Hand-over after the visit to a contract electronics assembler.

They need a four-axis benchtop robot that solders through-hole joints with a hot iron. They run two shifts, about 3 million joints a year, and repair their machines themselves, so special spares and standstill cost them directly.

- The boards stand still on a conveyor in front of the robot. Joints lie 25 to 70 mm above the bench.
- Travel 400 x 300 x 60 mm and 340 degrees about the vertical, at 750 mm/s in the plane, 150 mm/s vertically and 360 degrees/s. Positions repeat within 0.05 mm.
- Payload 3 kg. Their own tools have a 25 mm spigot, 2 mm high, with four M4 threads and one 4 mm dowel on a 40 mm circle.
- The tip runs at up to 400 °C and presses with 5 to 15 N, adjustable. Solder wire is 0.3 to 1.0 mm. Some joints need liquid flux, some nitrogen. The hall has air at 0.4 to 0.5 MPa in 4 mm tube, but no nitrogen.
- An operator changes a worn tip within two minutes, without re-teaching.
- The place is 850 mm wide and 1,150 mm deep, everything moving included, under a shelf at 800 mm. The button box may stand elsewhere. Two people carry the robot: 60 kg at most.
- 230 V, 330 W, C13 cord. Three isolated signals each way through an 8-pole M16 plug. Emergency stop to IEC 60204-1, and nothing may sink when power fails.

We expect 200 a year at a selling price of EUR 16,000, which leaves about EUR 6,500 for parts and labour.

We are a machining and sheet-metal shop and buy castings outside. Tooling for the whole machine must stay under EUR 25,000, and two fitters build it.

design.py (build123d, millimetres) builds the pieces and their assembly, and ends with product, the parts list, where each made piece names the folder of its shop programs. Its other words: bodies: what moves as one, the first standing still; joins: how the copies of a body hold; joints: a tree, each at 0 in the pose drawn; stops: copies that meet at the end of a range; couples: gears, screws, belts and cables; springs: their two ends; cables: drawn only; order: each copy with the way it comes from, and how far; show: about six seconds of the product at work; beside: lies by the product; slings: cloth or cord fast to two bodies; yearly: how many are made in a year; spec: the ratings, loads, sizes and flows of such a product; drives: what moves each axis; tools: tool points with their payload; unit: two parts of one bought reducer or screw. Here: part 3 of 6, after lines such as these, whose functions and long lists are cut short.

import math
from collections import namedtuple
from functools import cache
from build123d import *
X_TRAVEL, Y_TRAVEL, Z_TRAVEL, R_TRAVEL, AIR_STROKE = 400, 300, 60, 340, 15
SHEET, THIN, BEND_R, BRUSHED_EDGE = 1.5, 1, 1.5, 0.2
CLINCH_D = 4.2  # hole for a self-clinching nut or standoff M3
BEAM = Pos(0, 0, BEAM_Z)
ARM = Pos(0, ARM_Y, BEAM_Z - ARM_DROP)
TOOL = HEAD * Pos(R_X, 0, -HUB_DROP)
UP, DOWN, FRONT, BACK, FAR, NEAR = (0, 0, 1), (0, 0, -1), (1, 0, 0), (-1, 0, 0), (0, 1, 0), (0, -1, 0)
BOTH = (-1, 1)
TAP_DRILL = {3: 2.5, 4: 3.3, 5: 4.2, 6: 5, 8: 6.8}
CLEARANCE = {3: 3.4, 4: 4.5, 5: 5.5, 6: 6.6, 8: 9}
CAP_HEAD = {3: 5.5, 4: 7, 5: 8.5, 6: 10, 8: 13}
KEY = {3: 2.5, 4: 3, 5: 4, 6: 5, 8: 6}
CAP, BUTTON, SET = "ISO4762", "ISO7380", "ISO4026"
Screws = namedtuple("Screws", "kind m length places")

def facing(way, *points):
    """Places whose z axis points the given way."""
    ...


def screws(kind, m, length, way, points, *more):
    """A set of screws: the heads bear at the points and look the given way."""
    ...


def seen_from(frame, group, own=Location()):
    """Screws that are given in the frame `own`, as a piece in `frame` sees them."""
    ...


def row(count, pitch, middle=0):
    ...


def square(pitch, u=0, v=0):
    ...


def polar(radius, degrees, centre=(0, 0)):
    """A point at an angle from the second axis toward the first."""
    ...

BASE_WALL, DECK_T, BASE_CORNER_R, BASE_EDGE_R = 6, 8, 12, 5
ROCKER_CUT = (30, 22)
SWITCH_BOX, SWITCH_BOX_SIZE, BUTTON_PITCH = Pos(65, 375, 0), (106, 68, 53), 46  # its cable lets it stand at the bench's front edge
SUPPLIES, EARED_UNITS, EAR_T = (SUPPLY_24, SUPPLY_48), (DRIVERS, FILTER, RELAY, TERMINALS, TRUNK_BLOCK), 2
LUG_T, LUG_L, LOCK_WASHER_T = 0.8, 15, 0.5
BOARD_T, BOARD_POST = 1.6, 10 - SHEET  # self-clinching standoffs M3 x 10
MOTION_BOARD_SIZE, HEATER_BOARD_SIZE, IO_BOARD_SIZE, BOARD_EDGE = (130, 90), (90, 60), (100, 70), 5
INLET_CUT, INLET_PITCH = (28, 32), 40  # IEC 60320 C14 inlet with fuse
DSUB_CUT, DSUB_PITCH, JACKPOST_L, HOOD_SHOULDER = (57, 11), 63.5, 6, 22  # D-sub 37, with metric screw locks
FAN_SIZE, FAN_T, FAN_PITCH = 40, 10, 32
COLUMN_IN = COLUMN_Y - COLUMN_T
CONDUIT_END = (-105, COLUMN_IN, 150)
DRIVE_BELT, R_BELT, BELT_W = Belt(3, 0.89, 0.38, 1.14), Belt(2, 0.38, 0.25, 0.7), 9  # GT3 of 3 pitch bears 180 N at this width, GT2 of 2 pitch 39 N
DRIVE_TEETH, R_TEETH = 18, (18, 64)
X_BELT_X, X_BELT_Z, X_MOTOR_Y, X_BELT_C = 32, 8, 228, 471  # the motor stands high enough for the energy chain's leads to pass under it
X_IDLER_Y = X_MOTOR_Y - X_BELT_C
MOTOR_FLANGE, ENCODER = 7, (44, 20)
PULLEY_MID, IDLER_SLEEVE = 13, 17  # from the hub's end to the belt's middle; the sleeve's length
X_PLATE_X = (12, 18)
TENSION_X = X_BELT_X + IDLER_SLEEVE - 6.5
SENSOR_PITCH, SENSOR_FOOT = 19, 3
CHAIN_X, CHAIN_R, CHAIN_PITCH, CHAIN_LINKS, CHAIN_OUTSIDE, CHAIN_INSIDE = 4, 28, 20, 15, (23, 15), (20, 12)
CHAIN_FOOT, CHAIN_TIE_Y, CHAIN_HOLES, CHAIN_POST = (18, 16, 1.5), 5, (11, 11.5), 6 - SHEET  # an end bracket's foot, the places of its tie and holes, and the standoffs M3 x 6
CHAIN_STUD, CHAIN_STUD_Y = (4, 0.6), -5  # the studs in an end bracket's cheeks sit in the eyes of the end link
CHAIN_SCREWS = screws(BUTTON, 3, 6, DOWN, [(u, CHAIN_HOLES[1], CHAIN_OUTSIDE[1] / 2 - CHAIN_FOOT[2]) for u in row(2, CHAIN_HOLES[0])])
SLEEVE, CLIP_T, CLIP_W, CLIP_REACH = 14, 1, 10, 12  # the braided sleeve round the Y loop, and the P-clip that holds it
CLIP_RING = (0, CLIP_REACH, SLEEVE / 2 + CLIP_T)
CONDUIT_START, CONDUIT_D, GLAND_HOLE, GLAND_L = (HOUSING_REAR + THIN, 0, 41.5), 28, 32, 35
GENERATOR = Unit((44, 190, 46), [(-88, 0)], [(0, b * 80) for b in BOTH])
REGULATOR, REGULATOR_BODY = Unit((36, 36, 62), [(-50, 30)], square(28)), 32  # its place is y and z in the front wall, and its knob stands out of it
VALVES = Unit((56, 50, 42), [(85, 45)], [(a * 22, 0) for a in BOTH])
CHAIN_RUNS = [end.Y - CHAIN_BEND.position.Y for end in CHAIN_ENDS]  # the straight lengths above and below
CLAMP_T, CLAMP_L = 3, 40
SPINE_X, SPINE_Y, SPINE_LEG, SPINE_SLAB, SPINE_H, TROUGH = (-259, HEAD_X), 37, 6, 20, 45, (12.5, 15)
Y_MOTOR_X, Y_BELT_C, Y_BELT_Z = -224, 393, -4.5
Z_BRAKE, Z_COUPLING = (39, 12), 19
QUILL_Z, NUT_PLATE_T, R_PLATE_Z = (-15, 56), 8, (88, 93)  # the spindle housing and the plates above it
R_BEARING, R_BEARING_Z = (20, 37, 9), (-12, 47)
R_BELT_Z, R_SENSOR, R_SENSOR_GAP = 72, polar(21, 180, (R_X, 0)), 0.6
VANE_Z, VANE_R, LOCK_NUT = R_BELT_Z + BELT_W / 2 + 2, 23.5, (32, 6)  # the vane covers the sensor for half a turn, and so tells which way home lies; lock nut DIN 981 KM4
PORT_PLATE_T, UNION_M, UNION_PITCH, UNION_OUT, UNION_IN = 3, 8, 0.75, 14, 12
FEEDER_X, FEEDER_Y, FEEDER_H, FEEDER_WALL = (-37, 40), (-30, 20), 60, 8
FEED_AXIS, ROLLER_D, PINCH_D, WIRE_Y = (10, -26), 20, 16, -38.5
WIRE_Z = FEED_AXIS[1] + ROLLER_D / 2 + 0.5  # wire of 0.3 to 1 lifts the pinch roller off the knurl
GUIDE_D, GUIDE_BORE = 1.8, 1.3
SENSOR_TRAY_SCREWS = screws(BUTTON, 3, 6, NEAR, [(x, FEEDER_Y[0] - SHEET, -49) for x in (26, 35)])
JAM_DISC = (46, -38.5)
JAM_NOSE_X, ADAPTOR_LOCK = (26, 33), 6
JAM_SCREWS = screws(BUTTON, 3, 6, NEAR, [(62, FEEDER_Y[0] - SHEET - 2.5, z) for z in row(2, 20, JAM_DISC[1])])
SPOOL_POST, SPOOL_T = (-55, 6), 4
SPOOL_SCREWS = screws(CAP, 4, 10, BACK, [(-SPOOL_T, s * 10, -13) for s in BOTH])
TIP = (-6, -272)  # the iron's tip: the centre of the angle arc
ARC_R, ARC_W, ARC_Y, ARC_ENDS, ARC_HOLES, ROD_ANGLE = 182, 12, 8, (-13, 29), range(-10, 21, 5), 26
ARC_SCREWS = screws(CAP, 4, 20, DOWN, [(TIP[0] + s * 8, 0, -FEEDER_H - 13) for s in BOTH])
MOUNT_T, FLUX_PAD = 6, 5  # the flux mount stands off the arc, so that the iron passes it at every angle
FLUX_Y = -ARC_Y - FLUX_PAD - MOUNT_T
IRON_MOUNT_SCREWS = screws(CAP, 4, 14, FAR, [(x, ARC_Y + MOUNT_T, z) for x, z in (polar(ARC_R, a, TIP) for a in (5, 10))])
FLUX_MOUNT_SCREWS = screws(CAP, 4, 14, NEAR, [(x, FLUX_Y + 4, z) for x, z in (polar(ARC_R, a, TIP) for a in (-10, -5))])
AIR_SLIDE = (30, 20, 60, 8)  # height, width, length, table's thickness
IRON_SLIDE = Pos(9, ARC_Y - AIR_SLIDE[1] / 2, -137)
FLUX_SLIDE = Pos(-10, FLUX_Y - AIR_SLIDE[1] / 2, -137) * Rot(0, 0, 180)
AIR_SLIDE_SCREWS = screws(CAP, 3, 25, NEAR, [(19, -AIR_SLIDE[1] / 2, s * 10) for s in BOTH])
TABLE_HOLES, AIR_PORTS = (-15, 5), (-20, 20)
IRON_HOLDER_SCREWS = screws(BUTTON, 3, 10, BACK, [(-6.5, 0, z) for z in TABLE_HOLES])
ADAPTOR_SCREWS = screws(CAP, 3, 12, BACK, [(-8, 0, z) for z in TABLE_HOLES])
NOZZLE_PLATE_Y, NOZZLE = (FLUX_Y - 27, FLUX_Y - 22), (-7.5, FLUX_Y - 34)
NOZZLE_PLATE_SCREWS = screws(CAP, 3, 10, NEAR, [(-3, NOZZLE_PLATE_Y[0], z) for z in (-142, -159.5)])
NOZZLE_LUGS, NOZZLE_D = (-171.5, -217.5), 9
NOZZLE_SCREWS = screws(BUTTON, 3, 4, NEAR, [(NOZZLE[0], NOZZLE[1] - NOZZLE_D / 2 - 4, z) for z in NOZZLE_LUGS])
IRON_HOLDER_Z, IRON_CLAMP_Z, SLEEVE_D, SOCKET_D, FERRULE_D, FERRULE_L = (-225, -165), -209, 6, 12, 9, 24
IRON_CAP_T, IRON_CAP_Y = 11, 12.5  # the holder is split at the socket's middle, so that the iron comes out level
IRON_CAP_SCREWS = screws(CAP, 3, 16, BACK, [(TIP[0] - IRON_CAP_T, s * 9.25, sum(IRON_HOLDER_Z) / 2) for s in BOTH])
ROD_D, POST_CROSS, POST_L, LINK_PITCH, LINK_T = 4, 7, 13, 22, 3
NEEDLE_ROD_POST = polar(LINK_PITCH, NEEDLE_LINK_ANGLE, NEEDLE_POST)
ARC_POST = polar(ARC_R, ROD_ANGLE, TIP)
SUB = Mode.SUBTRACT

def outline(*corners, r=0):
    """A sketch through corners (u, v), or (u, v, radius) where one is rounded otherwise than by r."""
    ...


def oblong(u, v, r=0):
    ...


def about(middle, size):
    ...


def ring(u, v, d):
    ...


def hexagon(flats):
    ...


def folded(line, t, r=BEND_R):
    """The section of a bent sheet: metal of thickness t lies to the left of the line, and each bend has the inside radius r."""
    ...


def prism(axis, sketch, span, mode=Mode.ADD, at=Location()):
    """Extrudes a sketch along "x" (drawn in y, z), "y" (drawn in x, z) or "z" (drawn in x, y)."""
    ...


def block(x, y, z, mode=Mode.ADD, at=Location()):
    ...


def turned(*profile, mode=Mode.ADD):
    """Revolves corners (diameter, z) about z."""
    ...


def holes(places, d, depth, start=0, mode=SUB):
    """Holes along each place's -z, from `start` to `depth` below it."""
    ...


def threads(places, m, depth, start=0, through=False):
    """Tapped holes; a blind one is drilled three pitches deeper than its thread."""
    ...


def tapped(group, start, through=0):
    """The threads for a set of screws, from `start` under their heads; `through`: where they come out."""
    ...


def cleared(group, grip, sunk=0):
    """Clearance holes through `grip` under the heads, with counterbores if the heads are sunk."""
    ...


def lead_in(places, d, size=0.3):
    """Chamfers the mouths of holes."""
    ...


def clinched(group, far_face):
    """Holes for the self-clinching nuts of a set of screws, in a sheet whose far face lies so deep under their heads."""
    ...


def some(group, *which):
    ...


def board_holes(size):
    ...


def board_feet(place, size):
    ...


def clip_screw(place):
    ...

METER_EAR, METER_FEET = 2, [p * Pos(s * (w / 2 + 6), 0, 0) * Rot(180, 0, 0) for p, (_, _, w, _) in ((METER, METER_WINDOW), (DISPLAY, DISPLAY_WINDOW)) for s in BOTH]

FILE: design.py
def make_sensor_tray():
    with BuildPart() as tray:
        y, low, front, bend = FEEDER_Y[0], -58, 71, SHEET + BEND_R
        prism("y", outline((21.5, low + bend), (front - bend, low + bend), (front - bend, -21), (43, -21, 2), (43, -40, 2), (21.5, -40, 2)), (y - SHEET, y))
        prism("x", folded([(y - 16, low), (y, low), (y, low + 10)], SHEET), (21.5, front - bend - 1))
        prism("z", folded([(front, y - 16), (front, y), (front - 10, y)], SHEET), (low + bend + 1, -21))
        cleared(SENSOR_TRAY_SCREWS, SHEET)
        clinched(JAM_SCREWS, 2.5 + SHEET)
    return tray.part


def make_spool_bracket():
    with BuildPart() as bracket:
        x, y = SPOOL_POST
        prism("z", outline((0, -19), (-26, -19, 3), (x - 8, y - 7, 3), (x - 8, y + 11, 3), (0, y + 11)), (-SPOOL_T, 0))
        block((-SPOOL_T, 0), (-19, y + 11), (-20, 0))
        cleared(SPOOL_SCREWS, SPOOL_T)
        holes([Pos(x, y, 0)], CLEARANCE[5], SPOOL_T)
    return bracket.part


def make_spool_post():
    with BuildPart() as post:
        turned((0, 0), (21, 0), (21, 3), (12, 3), (12, 58), (15, 58), (15, 67), (14, 67.5), (0, 67.5))
        threads([Rot(180, 0, 0)], 5, 11)
        threads([Pos(0, 0, 67.5)], 6, 8)
    return post.part


def make_angle_arc():
    with BuildPart() as arc:
        first, last = ARC_ENDS
        with BuildSketch(Plane.XZ) as side:
            with BuildLine():
                outer, inner = ([polar(r, a, TIP) for a in (first, 10, last)] for r in about(ARC_R, ARC_W)[::-1])
                ThreePointArc(*outer)
                ThreePointArc(*inner)
                Line(outer[0], inner[0])
                Line(outer[2], inner[2])
            make_face()
            with Locations((TIP[0], -FEEDER_H - 14)):
                Rectangle(32, 28)
            fillet([v for v in side.vertices() if abs(abs(v.X - TIP[0]) - 16) < 0.01 and v.Y < -FEEDER_H - 1], 4)
        extrude(amount=ARC_Y, both=True)
        cleared(ARC_SCREWS, 13, sunk=25)
        threads(facing(FAR, *[(x, ARC_Y, z) for x, z in (polar(ARC_R, a, TIP) for a in ARC_HOLES)]), 4, 2 * ARC_Y, through=True)
        holes(facing(FAR, (ARC_POST[0], ARC_Y, ARC_POST[1])), CLEARANCE[3], 2 * ARC_Y)
    return arc.part


def make_iron_mount():
    with BuildPart() as mount:
        prism("y", outline((3, -85), (39, -87), (39, -167), (18, -167), (18, -104, 4), (3, -98), r=2), (ARC_Y, ARC_Y + MOUNT_T))
        cleared(IRON_MOUNT_SCREWS, MOUNT_T)
        tapped(seen_from(Location(), AIR_SLIDE_SCREWS, IRON_SLIDE), AIR_SLIDE[1], AIR_SLIDE[1] + MOUNT_T)
    return mount.part


def make_flux_mount():
    with BuildPart() as mount:
        prism("y", outline((-44, -86), (-16, -85), (-16, -98), (-19, -103, 4), (-19, -167), (-41, -167), (-41, -103, 4), (-44, -98), r=2), (FLUX_Y, -ARC_Y))
        block((-50, 0), (FLUX_Y + MOUNT_T, -ARC_Y), (-180, -98), SUB)
        cleared(FLUX_MOUNT_SCREWS, MOUNT_T + FLUX_PAD - 4, sunk=4)
        tapped(seen_from(Location(), AIR_SLIDE_SCREWS, FLUX_SLIDE * Rot(180, 0, 0)), AIR_SLIDE[1], AIR_SLIDE[1] + MOUNT_T)
    return mount.part


NEEDLE_FOOT_Z = -213


def make_iron_holder():
    with BuildPart() as holder:
        (low, top), face, (foot0, foot1) = IRON_HOLDER_Z, IRON_SLIDE.position.X, about(NEEDLE_FOOT_Z, 8)
        side = outline((TIP[0], low, 0), (face, low), (face, foot0, 3), (28, foot0), (28, foot1), (face, foot1, 3), (face, -125), (face - 6.5, -125), (face - 6.5, top, 2.4), (TIP[0], top, 0), r=1)
        prism("y", side, (-9.5, 9.5))
        block((TIP[0], face), (-IRON_CAP_Y, IRON_CAP_Y), (low, top))
        cleared(seen_from(Location(), IRON_HOLDER_SCREWS, IRON_SLIDE), 6.5)
        holes([Pos(TIP[0], 0, top)], SOCKET_D + 0.02, top - low)
        tapped(IRON_CAP_SCREWS, IRON_CAP_T)
        holes([Pos(NEEDLE_ROD_POST[0], 0, foot1)], ROD_D + 0.1, 8)
        threads(facing(FAR, (NEEDLE_ROD_POST[0], 9.5, NEEDLE_FOOT_Z)), 3, 9.5, through=True)
    return holder.part


def make_iron_cap():  # bored together with the holder
    with BuildPart() as cap:
        (low, top), split, rear = IRON_HOLDER_Z, TIP[0], TIP[0] - IRON_CAP_T
        prism("z", outline((rear, -IRON_CAP_Y), (split, -IRON_CAP_Y, 0), (split, IRON_CAP_Y, 0), (rear, IRON_CAP_Y), r=1), (low, top))
        holes([Pos(split, 0, top)], SOCKET_D + 0.02, top - low)
        threads(facing(BACK, (rear, 0, IRON_CLAMP_Z)), 4, 8, through=True)
        cleared(IRON_CAP_SCREWS, IRON_CAP_T)
    return cap.part


SOCKET_L = IRON_HOLDER_Z[1] - IRON_HOLDER_Z[0] + 2
TIP_L, TIP_SHANK, SLEEVE_L, SLEEVE_WALL, HEATER_D = 16, 12, 90, 0.5, 3.4
# The cartridge has no lead: its tail plugs into a connector on the socket, whose springs hold it while the clamp screw is loose; a fifth contact earths sleeve and tip
SOCKET_HEAD, CONNECTOR_M, CONNECTOR_STUD, CONNECTOR_L, TAIL_L = 8, 10, 5, 30, 20


def make_iron_socket():  # stainless steel keeps the cartridge's heat from the holder
    with BuildPart() as socket:
        stop = FERRULE_L - SOCKET_L  # every cartridge is pushed up to this shoulder
        turned((FERRULE_D + 0.1, -SOCKET_L), (SOCKET_D - 1, -SOCKET_L), (SOCKET_D - 0.04, 0.5 - SOCKET_L), (SOCKET_D - 0.04, 0), (13, 0), (14, 0.5), (14, SOCKET_HEAD),
               (SLEEVE_D + 0.1, SOCKET_HEAD), (SLEEVE_D + 0.1, stop), (FERRULE_D + 0.1, stop))
        holes([Pos(0, 0, SOCKET_HEAD)], CONNECTOR_M, CONNECTOR_STUD + 1)  # M10 x 1
        holes([Pos(0, 0, SOCKET_HEAD)], CONNECTOR_M - 1, SOCKET_HEAD)
        holes(facing(BACK, (-SOCKET_D / 2, 0, IRON_CLAMP_Z - IRON_HOLDER_Z[1])), CLEARANCE[4], SOCKET_D / 2)
    return socket.part


def tube(d, wall, length):
    with BuildPart() as part:
        Cylinder(d / 2, length, align=(Align.CENTER, Align.CENTER, Align.MIN))
        if wall:
            holes([Pos(0, 0, length)], d - 2 * wall, length)
    return part.part


def make_iron_sleeve():
    return tube(SLEEVE_D, SLEEVE_WALL, SLEEVE_L)


def make_iron_ferrule():  # it takes the clamp screw off the thin sleeve
    with BuildPart() as ferrule:
        turned((SLEEVE_D + 0.1, 0), (FERRULE_D - 0.6, 0), (FERRULE_D, 0.3), (FERRULE_D, FERRULE_L - 0.5), (FERRULE_D - 1, FERRULE_L), (SLEEVE_D + 0.1, FERRULE_L))
    return ferrule.part


def make_iron_tip():  # bought with its iron plating; its point is tinned after brazing
    with BuildPart() as tip:
        top = TIP_L + TIP_SHANK
        turned((0, 0), (1.6, 0), (SLEEVE_D, 10), (SLEEVE_D, TIP_L), (SLEEVE_D - 1.06, TIP_L), (SLEEVE_D - 1.06, top), (HEATER_D + 0.1, top), (HEATER_D + 0.1, top - 15), (0, top - 15))
    return tip.part


def make_swivel_post():
    with BuildPart() as post:
        turned((3, 0), (7.4, 0), (8, 0.3), (8, POST_L - 0.3), (7.4, POST_L), (3, POST_L))
        holes(facing(FAR, (0, 4, POST_CROSS)), ROD_D + 0.1, 8)
    return post.part


def make_swivel_link():
    with BuildPart() as link:
        prism("z", oblong((-4.5, 4.5), (-4.5, LINK_PITCH + 4.5), 2), (-LINK_T, 0))
        holes([Pos(0, y, 0) for y in (0, LINK_PITCH)], CLEARANCE[3], LINK_T)
    return link.part


NEEDLE_ROD_L, BLOW_ROD_L, TUBE_HOLDER_L, NEEDLE_D, NEEDLE_L = 40, 110, 30, 1.6, 48
# a cone takes the wire from the feed tube into the holder's 1.1, and the needle's bore is 1.2
HOLDER_BORE, HOLDER_MOUTH, NEEDLE_SEAT, BARB_L, NEEDLE_WALL = 1.1, 1.7, 10, 6, 0.2
TUBE_BORE, BARB_TIP, BARB_CREST = 2, 1.9, 2.3  # one barb takes the feed tube, PTFE 3 x 2, or the nitrogen tube, polyurethane 4 x 2
BLOW_HOLDER, BLOW_TUBE = 44, (40, 33, 6, 13)  # the tube: straight, bend angle, bend radius, straight


def make_needle_rod():
    return tube(ROD_D, 0, NEEDLE_ROD_L)


def make_nozzle_rod():
    return tube(ROD_D, 0, BLOW_ROD_L)


def make_tube_holder():  # the tube is pushed over its barb
    with BuildPart() as holder:
        root, barb = TUBE_HOLDER_L - BARB_L, TUBE_HOLDER_L - BARB_L / 2
        cone = (HOLDER_MOUTH - HOLDER_BORE) / 2 / math.tan(math.radians(30))
        turned((NEEDLE_D + 0.1, 0), (ROD_D, 0), (ROD_D, root), (TUBE_BORE, root), (TUBE_BORE, barb), (BARB_CREST, barb), (BARB_TIP, TUBE_HOLDER_L), (HOLDER_MOUTH, TUBE_HOLDER_L),
               (HOLDER_BORE, TUBE_HOLDER_L - cone), (HOLDER_BORE, NEEDLE_SEAT), (NEEDLE_D + 0.1, NEEDLE_SEAT))
    return holder.part


def make_wire_needle():
    return tube(NEEDLE_D, NEEDLE_WALL, NEEDLE_L)


def make_nitrogen_nozzle():
    first, angle, radius, last = BLOW_TUBE
    with BuildPart() as nozzle:
        with BuildLine(Plane.YZ):
            Line((0, 0), (0, -first))
            JernArc((0, -first), (0, -1), radius, angle)
            PolarLine(polar(radius, -90 - angle, (radius, -first)), last, angle - 90)
        with BuildSketch():
            Circle(NEEDLE_D / 2)
            Circle(NEEDLE_D / 2 - NEEDLE_WALL, mode=SUB)
        sweep()
    return nozzle.part


def make_nozzle_adaptor():
    with BuildPart() as adaptor:
        x = FLUX_SLIDE.position.X
        prism("x", oblong((NOZZLE_PLATE_Y[1], FLUX_Y - 2), (-165, -126), 1.5), (x, x + 13))
        cleared(seen_from(Location(), ADAPTOR_SCREWS, FLUX_SLIDE), 8, sunk=5)
        tapped(NOZZLE_PLATE_SCREWS, 5)
    return adaptor.part


FLUX_PORT = (NOZZLE[0] + 11.5, FLUX_Y - 30, -112)
FLUX_OUTLET = (NOZZLE[0] - 11.5, *FLUX_PORT[1:])


def make_nozzle_plate():
    with BuildPart() as plate:
        (front, back), lug = NOZZLE_PLATE_Y, NOZZLE[1] - 7.5
        (a0, a1), (b0, b1) = (about(z, 7) for z in NOZZLE_LUGS)
        side = outline((back, b0), (lug, b0), (lug, b1), (front, b1, 2.6), (front, a0, 2.6), (lug, a0), (lug, a1), (front, a1, 2.6), (front, -124, 2.6), (front - 9, -124), (front - 9, -104), (back, -104), r=0.5)
        prism("x", side, about(NOZZLE[0], 23))
        cleared(NOZZLE_PLATE_SCREWS, back - front)
        holes([Pos(*NOZZLE, a1)], NOZZLE_D + 0.1, a1 - b0)
        tapped(NOZZLE_SCREWS, 1, 6)
        threads(facing(FRONT, FLUX_PORT) + facing(BACK, FLUX_OUTLET), 5, 6)
        holes(facing(FRONT, FLUX_PORT), TAP_DRILL[5], 23)
    return plate.part


# ================================================================ boards
def board(size):
    with BuildPart() as pcb:
        prism("z", oblong(about(0, size[0]), about(0, size[1])), (0, BOARD_T))
        holes([Pos(x, y, BOARD_T) for x, y in board_holes(size)], 3.2, BOARD_T)
    return pcb.part


def make_motion_board():
    return board(MOTION_BOARD_SIZE)


def make_heater_board():
    return board(HEATER_BOARD_SIZE)


def make_io_board():
    return board(IO_BOARD_SIZE)


# ================================================================ bought parts: standard parts to their standards, units by their outside and fixing holes
def socket_in(top, flats, depth):
    prism("z", hexagon(flats), (top - depth, top), SUB)


def screw(kind, m, length):
    with BuildPart() as part:
        shank = [(0, -length), (m * 0.77, -length), (m, m * 0.12 - length), (m, 0)]
        if kind == CAP:
            turned(*shank, (CAP_HEAD[m], 0), (CAP_HEAD[m], 0.9 * m), (CAP_HEAD[m] - 0.2 * m, m), (0, m))
            socket_in(m, KEY[m], 0.55 * m)
        elif kind == BUTTON:
            turned(*shank, (1.9 * m, 0), (1.9 * m, 0.08 * m), (1.72 * m, 0.24 * m), (1.35 * m, 0.43 * m), (0.8 * m, 0.55 * m), (0, 0.55 * m))
            socket_in(0.55 * m, {3: 2, 4: 2.5, 5: 3}[m], 0.35 * m)
        elif kind == SET:
            turned(*shank, (0, 0))
            socket_in(0, m / 2, min(0.52 * m, length / 2))
        else:  # knurled thumb screw, DIN 464
            turned(*shank, (2 * m, 0), (2 * m, 1.5 * m), (4 * m, 1.5 * m), (4 * m, 2.3 * m), (3.7 * m, 2.45 * m), (0, 2.45 * m))
    return part.part


def dowel(d, length):
    with BuildPart() as pin:
        turned((0, 0), (0.8 * d, 0), (d, 0.1 * d), (d, length - 0.1 * d), (0.8 * d, length), (0, length))
    return pin.part


def sleeve(bore, outside, length):
    with BuildPart() as part:
        turned((bore, 0), (outside, 0), (outside, length), (bore, length))
    return part.part


def nut(m, flats, height):
    with BuildPart() as part:
        prism("z", hexagon(flats), (0, height))
        holes([Pos(0, 0, height)], m, height)
    return part.part


def standoff(m, flats, length, stud, stud_m=0):
    """Hexagon standoff on z = 0: a stud below, a tapped hole above."""
    with BuildPart() as part:
        prism("z", hexagon(flats), (0, length))
        prism("z", ring(0, 0, stud_m or m), (-stud, 0))
        holes([Pos(0, 0, length)], m, min(2.5 * m, length - 1))
    return part.part


def rail_section(size, play=0):
    w, h = size.width / 2 + play, size.height
    half = [(w, -play), (w, h * 0.45), (w - 1.1, h * 0.58), (w - 1.1, h * 0.68), (w, h * 0.8), (w, h + play)]
    return outline(*half, *[(-u, v) for u, v in reversed(half)])


def rail(size, length, count):
    with BuildPart() as part:
        prism("x", rail_section(size), about(0, length))
        tops = [Pos(x, 0, size.height) for x in row(count, size.pitch)]
        holes(tops, 3.5, size.height)
        holes(tops, 6, 4.5)
    return part.part


def block_holes(size):
    return [(a * size.along / 2, b * size.across / 2, size.stack) for a in BOTH for b in BOTH]


def rail_block(size):
    with BuildPart() as part:
        block(about(0, size.block_l - 14), about(0, size.block_w), (size.gap, size.stack))
        block(about(0, size.block_l), about(0, size.block_w - 1), (size.gap, size.stack - 0.6))  # end caps with wipers
        prism("x", rail_section(size, 0.05), about(0, size.block_l), SUB)
        holes([Pos(*p) for p in block_holes(size)], 3, size.deep)
    return part.part


def motor_case(motor, encoder=False):
    """Flange on z = 0, body below it."""
    with BuildPart() as case:
        half, cut = motor.side / 2, motor.corner
        plan = lambda c: outline(*[(a * (half - c * (k == 0)), b * (half - c * (k == 1))) for a, b, order in ((1, 1, (1, 0)), (-1, 1, (0, 1)), (-1, -1, (1, 0)), (1, -1, (0, 1))) for k in order])
        prism("z", plan(cut + 2), (-motor.length, 0))
        prism("z", plan(cut), (-MOTOR_FLANGE, 0))
        prism("z", plan(cut), (-motor.length, 9 - motor.length))
        prism("z", ring(0, 0, motor.pilot), (0, 2))
        corners = [Pos(x, y, 0) for x, y in square(motor.pitch)]
        if encoder:
            holes(corners, 4.5, MOTOR_FLANGE)
            for x, y in square(motor.side):
                prism("z", oblong(about(x, 19), about(y, 19), 3), (-motor.length, -MOTOR_FLANGE), SUB)
            prism("z", ring(0, 0, ENCODER[0]), (-motor.length - ENCODER[1], -motor.length))
        else:
            holes(corners, 3, 4.5)
        holes([Pos(0, 0, 2)], motor.shaft + 0.06, motor.length + 2)
    return case.part


def motor_shaft(motor, rear=0):
    with BuildPart() as shaft:
        prism("z", ring(0, 0, motor.shaft), (-motor.length - rear + 0.2 * (not rear), motor.shaft_l))
        for span in [(4, motor.shaft_l)] + [(-motor.length - rear, 10 - motor.length - rear)] * bool(rear):
            block(about(0, 9), (motor.shaft / 2 - 0.5, motor.shaft), span, SUB)
    return shaft.part


def pitch_radius(kind, teeth):
    return teeth * kind.pitch / (2 * math.pi)


def toothed_wheel(kind, teeth, middle):
    """The teeth and both flanges of a pulley."""
    r, step = pitch_radius(kind, teeth) - kind.land, 360 / teeth
    groove = ((-0.36, 0), (-0.2, kind.tooth + 0.05), (0.2, kind.tooth + 0.05), (0.36, 0))
    prism("z", outline(*[polar(r - depth, (k + u) * step) for k in range(teeth) for u, depth in groove]), about(middle, BELT_W + 2))
    for s in BOTH:
        prism("z", ring(0, 0, 2 * round(r + 2)), about(middle + s * (BELT_W + 3) / 2, 1))


def pulley(kind, teeth, bore, hub_d, middle, set_z, set_m):
    with BuildPart() as part:
        toothed_wheel(kind, teeth, middle)
        prism("z", ring(0, 0, hub_d), (0, middle))
        holes([Pos(0, 0, 30)], bore, 30)
        holes(facing(FAR, (0, 30, set_z)), set_m, 30)
    return part.part


def make_r_pulley():
    middle = R_BELT_Z - QUILL_Z[1]
    return pulley(R_BELT, R_TEETH[1], R_BEARING[0] + 0.02, 25, middle, middle, 4)


def make_spindle_lock_nut():
    with BuildPart() as part:
        d, height = LOCK_NUT
        turned((R_BEARING[0], 0), (26, 0), (d, 1.7), (d, height), (R_BEARING[0], height))
        for angle in range(45, 360, 90):
            block(about(0, 4), (d / 2 - 2, d), (0, height), SUB, Rot(0, 0, angle))
    return part.part


def make_idler_wheel():
    with BuildPart() as wheel:
        toothed_wheel(DRIVE_BELT, DRIVE_TEETH, IDLER_SLEEVE - 6.5)
        holes([Pos(0, 0, IDLER_SLEEVE)], 8.06, IDLER_SLEEVE)
        holes([Pos(0, 0, IDLER_SLEEVE)], 11, 1.05)
    return wheel.part


def make_idler_sleeve():
    with BuildPart() as part:
        turned((5.2, 0), (10.5, 0), (10.5, 3.95), (8, 3.95), (8, IDLER_SLEEVE - 1), (10.5, IDLER_SLEEVE - 1), (10.5, IDLER_SLEEVE), (5.2, IDLER_SLEEVE))
    return part.part


def belt(kind, first, second, distance):
    """A toothed belt round a pulley at the origin and one at x = distance."""
    r1, r2 = pitch_radius(kind, first), pitch_radius(kind, second)
    a = math.asin((r1 - r2) / distance)
    run, wrap = distance * math.cos(a), r2 * (math.pi - 2 * a)
    length = 2 * run + wrap + r1 * (math.pi + 2 * a)

    def point(s, h):
        if s < run:
            return (r1 + h) * math.sin(a) + s * math.cos(a), (r1 + h) * math.cos(a) - s * math.sin(a)
        if s < run + wrap:
            return polar(r2 + h, math.degrees(a + (s - run) / r2), (distance, 0))
        if s < 2 * run + wrap:
            x, y = point(2 * run + wrap - s - 1e-9, h)
            return x, -y
        return polar(r1 + h, math.degrees(math.pi - a + (s - 2 * run - wrap) / r1))

    count = round(length / kind.pitch)
    tooth = ((0.2, 0), (0.5, kind.tooth), (0.8, 0))
    inside = Wire.make_polygon([point((k + u) * length / count, -kind.land - depth) for k in range(count) for u, depth in tooth])
    top1, top2 = point(0, kind.back), point(run, kind.back)
    low1, low2 = (top1[0], -top1[1]), (top2[0], -top2[1])
    back = Wire([Edge.make_line(top1, top2), Edge.make_three_point_arc(top2, (distance + r2 + kind.back, 0), low2), Edge.make_line(low2, low1), Edge.make_three_point_arc(low1, (-r1 - kind.back, 0), top1)])
    with BuildPart() as part:
        prism("z", Face(back, [inside]), about(0, BELT_W))
    return part.part


def clamp_plate(u, v, points):
    with BuildPart() as plate:
        prism("z", oblong(u, v, 1.5), (-CLAMP_T, 0))
        holes([Pos(*p) for p in points], CLEARANCE[3], CLAMP_T)
    return plate.part


def make_home_sensor():
    with BuildPart() as sensor:
        prism("z", oblong(about(0, 26), about(0, 7), 2), (0, SENSOR_FOOT))
        for s in BOTH:
            block((s * 2.5, s * 6.3), about(0, 6), (SENSOR_FOOT, 12))
        holes([Pos(s * SENSOR_PITCH / 2, 0, SENSOR_FOOT) for s in BOTH], 3.2, SENSOR_FOOT)
    return sensor.part


def stud_part(m, stud, *profile):
    """A turned part on z = 0 with a threaded stud below."""
    with BuildPart() as part:
        turned((0, -stud), (m, -stud), (m, 0), *profile)
    return part.part


def buffer(d, height, m):
    return stud_part(m, 6, (d, 0), (d, height - 0.6), (d - 1.2, height), (0, height))


def make_ball_screw():
    with BuildPart() as part:
        turned((0, -97), (7, -97), (8, -96.5), (8, -3), (9.5, -3), (9.5, 0), (6, 0), (6, 18), (5, 18), (5, Z_COUPLING + 10), (0, Z_COUPLING + 10))
        block(about(0, 6), (-3, -2), (Z_COUPLING, Z_COUPLING + 10), SUB)  # flat for the coupling's screw
    return part.part


def make_ball_nut():
    with BuildPart() as part:
        prism("z", ring(0, 0, 30), (0, 4))
        for s in BOTH:
            block((s * 10, s * 20), about(0, 40), (0, 4), SUB)
        prism("z", ring(0, 0, 18), (4, 24))
        holes([Pos(0, 0, 24)], 8, 24)
        holes([Pos(*polar(12.5, a), 4) for a in (30, 150, 210, 330)], CLEARANCE[3], 4)
    return part.part


def bearing_ring(bore, outside, width, outer):
    step = bore + 0.29 * (outside - bore)
    race = [(step, 0), (step, 0.3 * width), (step + 1.5, 0.3 * width), (step + 1.5, 0.7 * width), (step, 0.7 * width), (step, width)]
    with BuildPart() as part:
        if outer:
            room = [(d + 0.08, z + dz) for (d, z), dz in zip(race, (0.3, -0.02, -0.02, 0.02, 0.02, -0.3))]
            shield = outside - 0.25 * (outside - bore)
            turned((outside, 0), (shield, 0), (shield, 0.3), *room, (shield, width - 0.3), (shield, width), (outside, width))
        else:
            turned((bore, 0), *race, (bore, width))
    return part.part


def make_coupling():
    with BuildPart() as part:
        turned((5, 0), (16, 0), (16, 7), (15, 7), (15, 17), (16, 17), (16, 24), (5, 24))
        holes(facing(FAR, (0, 8, 3.5), (0, 8, 20.5)), 3, 8)
    return part.part


def make_air_slide_body():
    height, width, length, table = AIR_SLIDE
    with BuildPart() as body:
        block((table + 0.05, height), about(0, width), about(0, length))
        prism("z", outline((table + 0.05, -3), (table - 3, -4.5), (table - 3, 4.5), (table + 0.05, 3)), (-25, 10))  # its guide and stop
        holes(AIR_SLIDE_SCREWS.places, CLEARANCE[3], width)
        holes(facing(FRONT, *[(height, 0, z) for z in AIR_PORTS]), 5, 5)
        for s in BOTH:
            for x in (12.5, 25.5):  # grooves for the reed switches
                block(about(x, 3), (s * (width / 2 - 2), s * width / 2), about(0, length), SUB)
            prism("x", ring(0, s * 7, 5), (height, height + 3))  # heads of the cover's screws
            holes(facing(FRONT, (height + 3, 0, s * 7)), 2.5, 1.5)
    return body.part


def make_air_slide_table():
    height, width, length, table = AIR_SLIDE
    with BuildPart() as part:
        block((0, table), about(0, width), about(0, length))
        block((0, height), about(0, width), (-length / 2 - 4, -length / 2))
        prism("z", outline((table + 0.05, -3.05), (table - 3.05, -4.6), (table - 3.05, 4.6), (table + 0.05, 3.05)), (-25, 10 + AIR_STROKE), SUB)
        holes(facing(BACK, *[(0, 0, z) for z in TABLE_HOLES]), 3, 4.5)
    return part.part


def fitting(length, d=8.5, tube_d=4):
    """Push-in fitting, M5."""
    with BuildPart() as part:
        turned((2.5, -4), (5, -4), (5, 0), (d, 0), (d, length - 2), (d - 2, length - 2), (d - 2, length - 1), (d, length - 1), (d, length), (tube_d, length), (tube_d, 3), (2.5, 3))
    return part.part


def make_union():
    """Push-in bulkhead union: a collet and seal at each end, and a stop for each tube."""
    with BuildPart() as part:
        turned((4, -UNION_IN), (7, -UNION_IN), (7, 1 - UNION_IN), (5.5, 1 - UNION_IN), (5.5, 2 - UNION_IN), (7, 2 - UNION_IN), (7, -6), (UNION_M, -6), (UNION_M, 0), (10, 0), (10, UNION_OUT - 2),
               (7, UNION_OUT - 2), (7, UNION_OUT - 1), (9, UNION_OUT - 1), (9, UNION_OUT), (4, UNION_OUT), (4, 2), (2.5, 2), (2.5, 0), (4, 0))
    return part.part


def make_hose_barb():
    with BuildPart() as part:
        turned((1.2, -4), (5, -4), (5, 0), (7, 0), (7, 3), (2, 3), (2, 5.5), (2.5, 5.5), (1.8, 8), (1.2, 8))
    return part.part


def make_air_branch():
    with BuildPart() as part:
        prism("z", oblong(about(0, 20), about(0, 10), 4.5), (2, 16))
        prism("z", ring(0, 0, 4), (-8, 2))
        holes([Pos(s * 5, 0, 16) for s in BOTH], 4, 10)
        holes([Pos(0, 0, 8)], 2.5, 16)
        block(about(0, 12), about(0, 2.5), (5, 8), SUB)
    return part.part


def make_clinch_nut():
    with BuildPart() as part:
        turned((3, -0.9), (CLINCH_D, -0.9), (CLINCH_D, 0), (6.3, 0), (6.3, 1.5), (3, 1.5))
    return part.part


def make_elbow():
    with BuildPart() as part:
        turned((0, -4), (5, -4), (5, 0), (8, 0), (8, 4), (6, 4), (6, 11), (0, 11))
        prism("x", ring(0, 11, 8.5), (-4.5, 12))
    return part.part


def make_hub_plug():
    return stud_part(8, 7, (11, 0), (11, 5), (9, 5), (9, 7), (12.4, 7), (12.4, 18), (11, 18), (12, 22), (11, 32), (8, 44), (0, 44))


def make_heater():
    return stud_part(HEATER_D, SLEEVE_L + 2.5, (SLEEVE_D, 0), (SLEEVE_D, TAIL_L - 1), (4.5, TAIL_L), (0, TAIL_L))


def make_cartridge_connector():
    with BuildPart() as part:
        floor = TIP[1] + TIP_L + SLEEVE_L + TAIL_L + 1 - IRON_HOLDER_Z[1] - SOCKET_HEAD
        turned((SLEEVE_D + 1, -CONNECTOR_STUD), (CONNECTOR_M, -CONNECTOR_STUD), (CONNECTOR_M, 0), (12, 0), (12, 2), (10, 2), (10, CONNECTOR_L - 6), (8, CONNECTOR_L), (0, CONNECTOR_L),
               (0, floor), (SLEEVE_D, floor), (SLEEVE_D, 1 - CONNECTOR_STUD))
    return part.part


def make_flux_nozzle():
    with BuildPart() as part:
        turned((1, 0), (4.2, 0), (4.6, 8), (NOZZLE_D, 15), (NOZZLE_D, 112), (3, 112), (3, 15), (1, 8))
    return part.part


def make_jam_sensor():
    with BuildPart() as part:
        prism("y", oblong((57, 67), about(JAM_DISC[1], 28), 1), (-2.5, 0))
        block((50, 58), (-2.5, 0), about(JAM_DISC[1], 9))
        block((50, 62), (-9, -2.5), about(JAM_DISC[1], 9))
        prism("y", ring(*JAM_DISC, 28.4), (-7.2, -5.3), SUB)
        prism("y", ring(*JAM_DISC, 9), (-5.3, 0))
        prism("y", ring(*JAM_DISC, 3), (-7, 0))
        (x0, x1), wire = JAM_NOSE_X, (WIRE_Y - FEEDER_Y[0] + SHEET, WIRE_Z)  # in the nose the wire turns a follower, which turns the disc
        prism("y", outline((x0, -22), (x1, -22), (JAM_DISC[0] + 3, JAM_DISC[1] + 3), (JAM_DISC[0] - 3, JAM_DISC[1] - 3), (x0, -25)), (-4.8, 0))
        prism("x", oblong(about(wire[0], 6), (-24, WIRE_Z + 2.4), 1), JAM_NOSE_X)
        mouth = FEED_AXIS[0] + 5  # its flared guide tube reaches into the rollers' gap, so that thin wire can't buckle
        prism("x", ring(*wire, GUIDE_D), (mouth, x0))
        prism("x", ring(*wire, GUIDE_BORE), (mouth, x1), SUB)
        lead_in(facing(BACK, (mouth, *wire)), GUIDE_BORE, 0.2)
        holes(facing(NEAR, *[(p.position.X, -2.5, p.position.Z) for p in JAM_SCREWS.places]), 3.2, 2.5)
    return part.part


def make_jam_disc():
    with BuildPart() as disc:
        prism("z", ring(0, 0, 27), (0, 1))
        holes([Pos(*polar(11, a), 1) for a in range(0, 360, 20)], 1.8, 1)
        holes([Pos(0, 0, 1)], 3.06, 1)
    return disc.part


def unit_box(unit):
    length, width, height = unit.size
    with BuildPart() as part:
        prism("z", oblong(about(0, length), about(0, width), 2), (0, height))
        block(about(0, length - 10), (width / 2 - 12, width / 2), (height * 0.6, height), SUB)  # the step over its terminals
        if unit in EARED_UNITS:
            u, v = unit.holes[1]
            prism("z", oblong(about(0, max(2 * u + 8, length)), about(0, max(2 * v + 8, width)), 2), (0, EAR_T))
            holes([Pos(*p, EAR_T) for p in unit.holes], CLEARANCE[3], EAR_T)
        else:
            holes(facing(DOWN, *[(u, v, 0) for u, v in unit.holes]), unit.m, 5)
            for v in row(int(width // 14) - 2, 14, -6):
                block(about(0, length - 24), about(v, 5), (height - 1, height), SUB)
    return part.part


def make_generator():
    length, width, height = GENERATOR.size
    with BuildPart() as part:
        prism("y", ring(0, height - 20, 40), about(0, width - 10))
        for u, v in GENERATOR.holes:
            prism("y", outline((-length / 2, 0), (length / 2, 0), (length / 2, height, 12), (-length / 2, height, 12)), about(v, 30))
        holes(facing(DOWN, *[(u, v, 0) for u, v in GENERATOR.holes]), 3, 6)
    return part.part


def make_regulator():
    side, _, height = REGULATOR.size
    with BuildPart() as part:
        prism("z", oblong(about(0, side), about(0, side), 4), (0, REGULATOR_BODY))
        turned((0, REGULATOR_BODY), (30, REGULATOR_BODY), (28, 44), (24, 44), (24, height), (0, height))
        holes([Pos(u, v, REGULATOR_BODY) for u, v in REGULATOR.holes], 3, 6)
    return part.part


def make_valves():
    length, width, height = VALVES.size
    with BuildPart() as part:
        block(about(0, length), about(0, 14), (0, 4.5))
        block(about(0, length - 20), about(0, width), (0, 14))
        for v in row(3, 16):
            prism("z", oblong(about(0, length - 22), about(v, 15), 1), (14, height))
        holes([Pos(u, v, 4.5) for u, v in VALVES.holes], CLEARANCE[3], 4.5)
    return part.part


def make_junction():
    with BuildPart() as part:
        block(about(0, 12), about(0, 54), (-4, 0))
        block(about(0, 70), about(0, 34), (-18, 0))
        holes(facing(DOWN, *[(0, s * 22, -4) for s in BOTH]), CLEARANCE[3], 4)
    return part.part


def flanged(cut, flange, flange_t, depth, pitch, face=None):
    """A panel part: its flange lies on z = 0, and its body passes through the cut-out."""
    with BuildPart() as part:
        prism("z", oblong(about(0, flange[0]), about(0, flange[1]), 2), (0, flange_t))
        prism("z", oblong(about(0, cut[0] - 0.4), about(0, cut[1] - 0.4), 2.2), (-depth, 0))
        holes([Pos(s * pitch / 2, 0, flange_t) for s in BOTH], 3.2, flange_t)
        if face:
            face()
    return part.part


def make_rocker():
    return flanged(ROCKER_CUT, (47, 26), 2, 24, 40, lambda: prism("y", outline((-13, 2), (13, 2), (13, 6.5), (0, 4), (-13, 3)), about(0, 20)))


def make_inlet():
    return flanged(INLET_CUT, (48, 36), 3, 22, INLET_PITCH, lambda: prism("z", oblong(about(0, 24), about(0, 16), 2), (-12, 3), SUB))


def make_mains_plug():
    with BuildPart() as plug:
        prism("z", oblong(about(0, 24), about(0, 16), 2), (-12, 3))
        prism("z", oblong(about(0, 26), about(0, 21), 3), (3, 22))
        turned((0, 22), (15, 22), (10, 42), (0, 42))
    return plug.part

def make_dsub_socket():
    """It sits behind the wall, and has nuts in its flange."""
    with BuildPart() as socket:
        prism("z", oblong(about(0, 69.4), about(0, 12.5), 1), (-SHEET - 1, -SHEET))
        prism("z", oblong(about(0, 56), about(0, 10.5), 2), (-9, -SHEET))
        prism("z", oblong(about(0, 54), about(0, 8), 2), (-SHEET, 6 - SHEET))
        nuts = [Pos(s * DSUB_PITCH / 2, 0, -SHEET) for s in BOTH]
        holes(nuts, 5.5, 4, mode=Mode.ADD)
        holes(nuts, 3, 4)
    return socket.part


def make_dsub_plug():
    with BuildPart() as hood:
        prism("y", outline((-36, 2), (36, 2), (36, HOOD_SHOULDER), (25, HOOD_SHOULDER, 0), (25, 55), (-25, 55), (-25, HOOD_SHOULDER, 0), (-36, HOOD_SHOULDER), r=1), about(0, 16))
        locks = [Pos(s * DSUB_PITCH / 2, 0, HOOD_SHOULDER) for s in BOTH]
        holes(locks, CLEARANCE[3], HOOD_SHOULDER)
        holes(locks, 6.5, HOOD_SHOULDER, HOOD_SHOULDER - JACKPOST_L)
        for s in BOTH:  # a thumb grip on each face
            prism("y", oblong(about(0, 18), about(12, 6), 2.9), (s * 7.5, s * 8), SUB)
        prism("z", oblong(about(0, 54), about(0, 8), 2), (2, 6 - SHEET), SUB)
    return hood.part


def make_fan():
    with BuildPart() as fan:
        prism("z", oblong(about(0, FAN_SIZE), about(0, FAN_SIZE), 3), (-FAN_T, 0))
        holes([Pos()], FAN_SIZE - 2, FAN_T - 1.5)
        prism("z", ring(0, 0, 20), (-FAN_T, -1))
        for a in range(0, 360, 60):
            prism("z", outline(polar(9, a - 20), polar(9, a + 20), polar(18, a + 25), polar(18, a - 10)), (-6, -4))
        holes([Pos(u, v, 0) for u, v in square(FAN_PITCH)], 3, FAN_T)
    return fan.part


def panel_meter(size, depth):
    """An instrument that looks through a window; its ears are screwed to standoffs in the wall."""
    with BuildPart() as meter:
        w, h = size[2:]
        prism("z", oblong(about(0, w), about(0, h), 1.5), (-depth, SHEET - 0.1))
        block(about(0, w + 20), about(0, 12), (-BOARD_POST - METER_EAR, -BOARD_POST))
        holes([Pos(s * (w / 2 + 6), 0, -BOARD_POST) for s in BOTH], 3.2, METER_EAR)
    return meter.part


def bulkhead(m, bore, *profile):
    """A bush with a threaded end that passes through a wall and takes a nut."""
    with BuildPart() as part:
        turned((bore, -8), (m, -8), (m, 0), *profile, (bore, profile[-1][1]))
    return part.part


def make_cable_gland():
    with BuildPart() as part:
        add(bulkhead(12, 6, (12, 0), (12, 5.5), (16.7, 5.5), (16.7, 17), (12, 22)))
        prism("z", hexagon(15), (0, 3.5))
        holes([Pos(0, 0, 3.5)], 6, 3.5)
    return part.part


def make_panel_socket():
    with BuildPart() as part:
        turned((0, -16), (14, -16), (14, -12), (16, -12), (16, 0), (20, 0), (20, 2), (14, 2), (14, -7), (11, -7), (11, 1), (0, 1))
    return part.part


def make_switch_box():
    length, width, height = SWITCH_BOX_SIZE
    with BuildPart() as box:
        prism("z", oblong(about(0, length), about(0, width), 6), (0, height))
        fillet(box.edges().group_by(Axis.Z)[-1], 2)
        prism("x", ring(0, 14, 16), (-length / 2 - 20, -length / 2))  # its cable gland
        holes([Pos(x, 0, height) for x in row(2, BUTTON_PITCH)], 22, 30)
    return box.part


def push_button(*head):
    return stud_part(22, 30, (29.5, 0), (29.5, 11), *head)


def make_p_clip():
    with BuildPart() as clip:
        _, y, z = CLIP_RING
        prism("x", ring(y, z, SLEEVE + 2 * CLIP_T), about(0, CLIP_W))
        block(about(0, CLIP_W), (-4, y), (0, 2 * CLIP_T))
        prism("x", ring(y, z, SLEEVE), about(0, CLIP_W), SUB)
        holes([Pos(0, 0, 2 * CLIP_T)], CLEARANCE[3], 2 * CLIP_T)
    return clip.part


def chain_side(height, beyond=0):
    """The chain seen along its pivots, about the middle of its bend."""
    (inner, outer), (top, low) = about(CHAIN_R, height), (run + beyond for run in CHAIN_RUNS)
    return outline((top, inner), (top, outer), (-outer, outer, outer), (-outer, -outer, outer), (low, -outer), (low, -inner), (-inner, -inner, inner), (-inner, inner, inner))


def chain_pivot(length):
    """The place that lies so far along the chain from its fixed end; its z axis points out of the loop."""
    turn = min(max(length - CHAIN_RUNS[0], 0) / CHAIN_R, math.pi)
    return Rot(math.degrees(turn), 0, 0) * Pos(0, CHAIN_RUNS[0] + turn * CHAIN_R - length, CHAIN_R)


def make_energy_chain():
    with BuildPart() as links:
        prism("x", chain_side(CHAIN_OUTSIDE[1]), about(0, CHAIN_OUTSIDE[0]))
        prism("x", chain_side(CHAIN_INSIDE[1], 1), about(0, CHAIN_INSIDE[0]), SUB)
        pivots = [chain_pivot(k * CHAIN_PITCH) for k in range(1, CHAIN_LINKS)]
        with Locations(*pivots):  # gaps between the cross bars
            Box(CHAIN_INSIDE[0], CHAIN_PITCH / 2, CHAIN_OUTSIDE[1] + 3, mode=SUB)
        for run, z in zip(CHAIN_RUNS, (CHAIN_R, -CHAIN_R)):
            holes(facing(FRONT, (CHAIN_OUTSIDE[0] / 2, run + CHAIN_STUD_Y, z)), CHAIN_STUD[0] + 0.1, CHAIN_OUTSIDE[0])
    return links.part


def make_chain_bracket():
    """The chain's end lies at the origin."""
    with BuildPart() as bracket:
        (width, height), (foot_w, foot_l, foot_t), cheek = CHAIN_OUTSIDE, CHAIN_FOOT, CHAIN_TIE_Y - 2
        prism("x", outline((2 * CHAIN_STUD_Y, -height / 2, 5), (cheek, -height / 2), (cheek, height / 2), (2 * CHAIN_STUD_Y, height / 2, 5)), about(0, width + 2 * foot_t))
        block(about(0, width), (2 * CHAIN_STUD_Y, 0), about(0, height), SUB)
        with Locations(*[Pos(s * (width - CHAIN_STUD[1]) / 2, CHAIN_STUD_Y, 0) * Rot(0, 90, 0) for s in BOTH]):
            Cylinder(CHAIN_STUD[0] / 2, CHAIN_STUD[1])
        block(about(0, CHAIN_INSIDE[0]), (0, cheek), (-height / 2, height / 2 - foot_t), SUB)
        prism("z", outline((-foot_w / 2, cheek), (foot_w / 2, cheek), (foot_w / 2, foot_l, 2), (-foot_w / 2, foot_l, 2)), (height / 2 - foot_t, height / 2))
        cleared(CHAIN_SCREWS, foot_t)
    return bracket.part


def make_chain_tie():
    """Closed round an end bracket's foot and the leads under it."""
    with BuildPart() as tie:
        (u0, u1), top, low = about(0, CHAIN_FOOT[0]), CHAIN_OUTSIDE[1] / 2, -CHAIN_INSIDE[1] / 2
        inside = outline((u0, low, 2), (u1, low, 2), (u1, top), (u0, top))
        prism("y", Face(inside.outer_wire().offset_2d(1)), about(CHAIN_TIE_Y, 2.5))
        prism("y", oblong(about(0, 5), (low - 3.6, low), 1), about(CHAIN_TIE_Y, 4.7))
        prism("y", inside, about(CHAIN_TIE_Y, 2.5), SUB)
    return tie.part


def make_cable_tie():
    """Closed round the z axis, with its head on the +x side."""
    with BuildPart() as tie:
        inside = outline((-3, -4.6), (3.2, -4.6, 3), (3.2, 4.6, 3), (-3, 4.6))
        prism("z", Face(inside.outer_wire().offset_2d(1)), about(0, 2.5))
        prism("z", oblong((3.2, 6.8), about(0, 5), 1), about(0, 4.7))
        prism("z", inside, about(0, 2.5), SUB)
    return tie.part


def make_gland():
    with BuildPart() as part:
        turned((24, -12), (GLAND_HOLE, -12), (GLAND_HOLE, 0), (37, 0), (37, 13), (39, 13), (39, GLAND_L), (CONDUIT_D, GLAND_L), (CONDUIT_D, 14), (24, 14))
        for s in BOTH:
            block(about(0, 12), (s * 18, s * 20.5), (20, 30))
    return part.part


def grommet(hole, wall, lip=3, bore=0):
    with BuildPart() as part:
        rim, bore = hole + lip, bore or hole - 2
        turned((bore, -wall - 1.5), (rim, -wall - 1.5), (rim, -wall), (hole, -wall), (hole, 0), (rim, 0), (rim, 1.5), (bore, 1.5))
    return part.part


def make_earth_lug():
    with BuildPart() as lug:
        prism("z", ring(0, 0, 8), (0, LUG_T))
        block((0, 8), (-2, 2), (0, LUG_T))
        prism("x", ring(0, 2.2, 4.4), (7, LUG_L))
        holes([Pos(0, 0, LUG_T)], 4.3, LUG_T)
    return lug.part


def make_deck_plug():
    with BuildPart() as plug:
        turned((15, -DECK_T - 3), (17, -DECK_T - 3), (18.8, -DECK_T), (18, -DECK_T), (18, 0), (24, 0), (24, 4), (21, 6), (0, 6), (0, 3), (16, 3), (16, -DECK_T))
    return plug.part


def make_tie_mount():
    with BuildPart() as mount:
        prism("z", oblong(about(0, 27), about(0, 27), 1), (0, 1.5))
        block(about(0, 9), about(0, 9), (1.5, 6))
        for a in (45, 135):
            block(about(0, 33), about(0, 1.2), (1.5, 3), at=Rot(0, 0, a))
        block(about(0, 10), about(0, 4.5), (2, 5), SUB)
    return mount.part


def make_pump_head():
    with BuildPart() as head:
        prism("z", oblong(about(0, 58), about(0, 48), 4), (0, 19))
        turned((0, 19), (30, 19), (30, 28), (32, 28), (32, 34), (0, 34))
        block((-20, -4), (24, 30), (6, 16))
        block((4, 20), (24, 30), (6, 16))
        prism("z", ring(0, 0, 33), (-70, 0))  # its geared motor
        holes(facing(DOWN, *[(s * 24, 0, 0) for s in BOTH]), 3, 6)
    return head.part


CONDUIT_WAY = [(-159, 0, 626), (-180, 0, 626), (-212, 0, 613), (-243, 0, 579), (-270, 0, 537), (-289, 0, 488), (-301, 0, 433), (-307, 0, 367), (-304, 10, 298), (-289, 35, 237), (-262, 70, 192),
               (-222, 105, 163), (-180, 132, 151), (-135, 160, 150), (-111, 190, 150), (CONDUIT_END[0], COLUMN_IN - GLAND_L - 2, 150), (CONDUIT_END[0], COLUMN_IN - 15, 150)]
CONDUIT_PITCH = 5


CONDUIT_PATH = Edge.make_spline([Vector(p) for p in CONDUIT_WAY[1:-1]], tangents=[BACK, FAR], scale=False)


def make_conduit():
    path = CONDUIT_PATH
    count = round(path.length / CONDUIT_PITCH)
    stations = [(Vector(CONDUIT_WAY[0]), Vector(BACK), CONDUIT_D)]
    stations += [(path @ (t := (k + u) / count), path % t, d) for k in range(count) for u, d in ((0, CONDUIT_D), (0.4, CONDUIT_D), (0.7, CONDUIT_D - 3.5))]
    stations += [(path @ 1, Vector(FAR), CONDUIT_D), (Vector(CONDUIT_WAY[-1]), Vector(FAR), CONDUIT_D)]
    planes, side = [], Vector(FAR)
    for at, way, d in stations:
        side = (side - way * side.dot(way)).normalized()
        planes.append((Plane(at, side, way), d))
    skin = Solid.make_loft([plane.location * Wire.make_circle(d / 2) for plane, d in planes], ruled=True)
    bore = Solid.make_loft([plane.location * Wire.make_circle(11) for plane, d in planes[:1] + planes[1:-2:6] + planes[-2:]], ruled=True)
    ends = [plane.location * Face(Wire.make_circle(CONDUIT_D / 2), [Wire.make_circle(11)]) for plane, d in (planes[0], planes[-1])]
    return Solid(Shell([f for solid in (skin, bore) for f in solid.faces() if f.geom_type != GeomType.PLANE] + ends))


def make_strap():
    """Hook-and-loop strap round the conduit and the thin lines beside it."""
    with BuildPart() as strap:
        for grown, mode in ((1.5, Mode.ADD), (0, SUB)):
            r = CONDUIT_D / 2 + grown
            prism("z", oblong((-r, r), (-r - 20, r), r), about(0, 22), mode)
    return strap.part


def make_pivot_screw():
    with BuildPart() as part:
        turned((0, -5), (4, -5), (4, 0), (4.98, 0), (4.98, 5.6), (8, 5.6), (8, 8.6), (0, 8.6))
        socket_in(8.6, 2.5, 2)
    return part.part


# ================================================================ where each copy goes, and in what order
# Screws on the moving links, and all set screws and studs, are set with medium thread lock.
PLACES, BODIES, SCREW_KINDS, PRESSED = {}, {"frame": []}, {}, []
BUSHES = {8: "Grommet 8", 16: "Strain relief"}
SCREW_NAMES = {CAP: "Cap screw", BUTTON: "Button screw", SET: "Set screw", "thumb": "Thumb screw"}


def copies(name, body, *places):
    """Enters copies of a piece on a body, and gives their names."""
    known = PLACES.setdefault(name, [])
    names = [f"{name}-{len(known) + k + 1}" for k in range(len(places))]
    known += places
    BODIES.setdefault(body, []).extend(names)
    return names


def step(names, way=None, travel=40, **more):
    return {"put": names, **({"from": [round(v, 4) for v in way], "travel": travel} if way else {}), **more}


def axis_of(place, sign=1):
    return tuple(Plane(place).z_dir * sign)


def put(name, body, places, way=None, travel=40, **more):
    return step(copies(name, body, *(places if isinstance(places, list) else [places])), way, travel, **more)


def along_axis(name, body, places, travel=20, sign=1):
    """Steps for copies that each come in along their own axis."""
    ways = {}
    for place in places:
        ways.setdefault(tuple(round(v, 4) + 0 for v in axis_of(place, sign)), []).append(place)
    return [put(name, body, group, way, travel) for way, group in ways.items()]


def screw_in(body, frame, *groups, travel=0):
    steps = []
    for group in groups:
        name = f"{SCREW_NAMES[group.kind]} M{group.m}x{group.length}"
        SCREW_KINDS[name] = group[:3]
        steps += along_axis(name, body, [frame * p for p in group.places], travel or group.length + 2)
    return steps


def set_screw(body, place, m, length, tip):
    """A set screw along the place's +y, with its tip at that distance from the axis."""
    return screw_in(body, place, screws(SET, m, length, FAR, [(0, tip + length, 0)]))


def aside(name, steps, way=None, travel=40, **more):
    return [{"group": name, "steps": steps}, step(["@" + name], way, travel, **more)]


def motor(name, body, rotor, place, way=None, travel=40):
    return step(copies(name, body, place) + copies(name + " shaft", rotor, place), way, travel)


def pair(name, parts, bodies, place, way=None, travel=30):
    return step([c for part, body in zip(parts, bodies) for c in copies(f"{name} {part}", body, place)], way, travel)


def guide(name, body, moving, place, blocks, kind, way):
    return step(copies(name, body, place) + copies(kind, moving, *[place * Pos(x, 0, 0) for x in blocks]), way)


def rail_screws(body, frame, group, blocks, shift, hidden):
    """The screws of a rail; the blocks are pushed aside for those that they cover."""
    free = [k for k in range(len(group.places)) if k not in hidden]
    return [*screw_in(body, frame, some(group, *free)), *[{**s, "aside": dict.fromkeys(blocks, shift)} for s in screw_in(body, frame, some(group, *hidden))]]


def press_in(name, body, host, places, travel=20, sign=1):
    """Steps for dowels and self-clinching parts, which are pressed into their host."""
    steps = along_axis(name, body, places, travel, sign)
    PRESSED.extend((copy, host + "-1") for s in steps for copy in s["put"])
    return steps


def dowels(d, length, body, host, places):
    """Dowels that stand half their length out of their host."""
    return press_in(f"Dowel {d}x{length}", body, host, [p * Pos(0, 0, -length / 2) for p in places])


def clinch(name, sheet, places, sign=-1, body="frame"):
    return press_in(name, body, sheet, places, 12, sign)


def clinch_nuts(sheet, frame, group, far_face, body="frame"):
    return clinch("Clinch nut", sheet, [frame * p * Pos(0, 0, -far_face) * FLIP for p in group.places], 1, body)


def board_on(name, sheet, frame, place, size):
    feet = [frame * p for p in board_feet(place, size)]
    return [*clinch("Board standoff", sheet, [p * Pos(0, 0, -SHEET) for p in feet]), put(name, "frame", frame * place, axis_of(frame * place)),
            *screw_in("frame", Location(), Screws(BUTTON, 3, 6, [p * Pos(0, 0, BOARD_POST + BOARD_T) for p in feet]), travel=30)]


def screw_locks(sockets, height):
    return [p * Pos(s * DSUB_PITCH / 2, 0, height) for p in sockets for s in BOTH]


def dsub_sockets(sockets):
    return [*along_axis("D-sub socket", "frame", sockets, 12, -1), *along_axis("Jackpost", "frame", screw_locks(sockets, 0), 8)]


def dsub_plugs(sockets):
    return [put("D-sub plug", "frame", sockets, BACK), *screw_in("frame", Location(), Screws(BUTTON, 3, 20, screw_locks(sockets, HOOD_SHOULDER)))]


def p_clip(body, frame, place):
    return [put("P-clip", body, frame * place, axis_of(frame * place), 20), *screw_in(body, frame, clip_screw(place))]


def chain_bracket(body, place, way):
    return [put("Chain bracket", body, place, way), *screw_in(body, place, CHAIN_SCREWS)]


def lugs_on(face, *angles):
    """Places of the earth lugs that lie on a face, over a toothed washer."""
    return [face * Pos(0, 0, LOCK_WASHER_T + LUG_T * k) * Rot(0, 0, angle) for k, angle in enumerate(angles)]


def earthed(lugs, nut=True):
    way = axis_of(lugs[0])
    return [put("Lock washer M4", "frame", lugs[0] * Pos(0, 0, -LOCK_WASHER_T), way, 12), *[put("Earth lug", "frame", lug, way, 12) for lug in lugs],
            *([put("Nut M4", "frame", lugs[-1] * Pos(0, 0, LUG_T), way, 12)] if nut else [])]


def through_wall(name, nut_name, places, wall, travel=12):
    return [*along_axis(name, "frame", places, 25), *along_axis(nut_name, "frame", [p * Pos(0, 0, -wall) * Rot(180, 0, 0) for p in places], travel)]


def swivel_link(first, second, y):
    """The place of a link that lies on the plane y between two posts."""
    along = Vector(second[0] - first[0], 0, second[1] - first[1]).normalized()
    return TOOL * Plane((first[0], y, first[1]), along.cross(Vector(FAR)), FAR).location


def slanted(point, y, angle):
    """A place in the tool whose z axis leans forward by the angle."""
    return TOOL * Pos(point[0], y, point[1]) * Rot(0, angle, 0)


def post_at(point, y, angle, way=FAR):
    """A swivel post that stands on the plane y, its cross hole leaning by the angle."""
    return slanted(point, y, angle) * Rot(-90 * way[1], 0, 0)


def lock_posts(body, posts):
    return screw_in(body, Location(), Screws(SET, 3, 4, [p * Pos(0, 0, POST_L) for p in posts]))


def link_screws(body, posts):
    return screw_in(body, Location(), Screws(CAP, 3, 6, [p * Pos(0, 0, -LINK_T) * Rot(180, 0, 0) for p in posts]))


FLIP = Rot(180, 0, 0)
X_MOTOR = BEAM * facing(FRONT, (X_PLATE_X[0], X_MOTOR_Y, X_BELT_Z))[0]
X_PULLEY = X_MOTOR * Pos(0, 0, X_BELT_X - X_PLATE_X[0] - PULLEY_MID)
X_IDLER = BEAM * facing(BACK, (TENSION_X, X_IDLER_Y, X_BELT_Z))[0]
Y_MOTOR = ARM * Pos(Y_MOTOR_X, 0, -SPINE_SLAB)
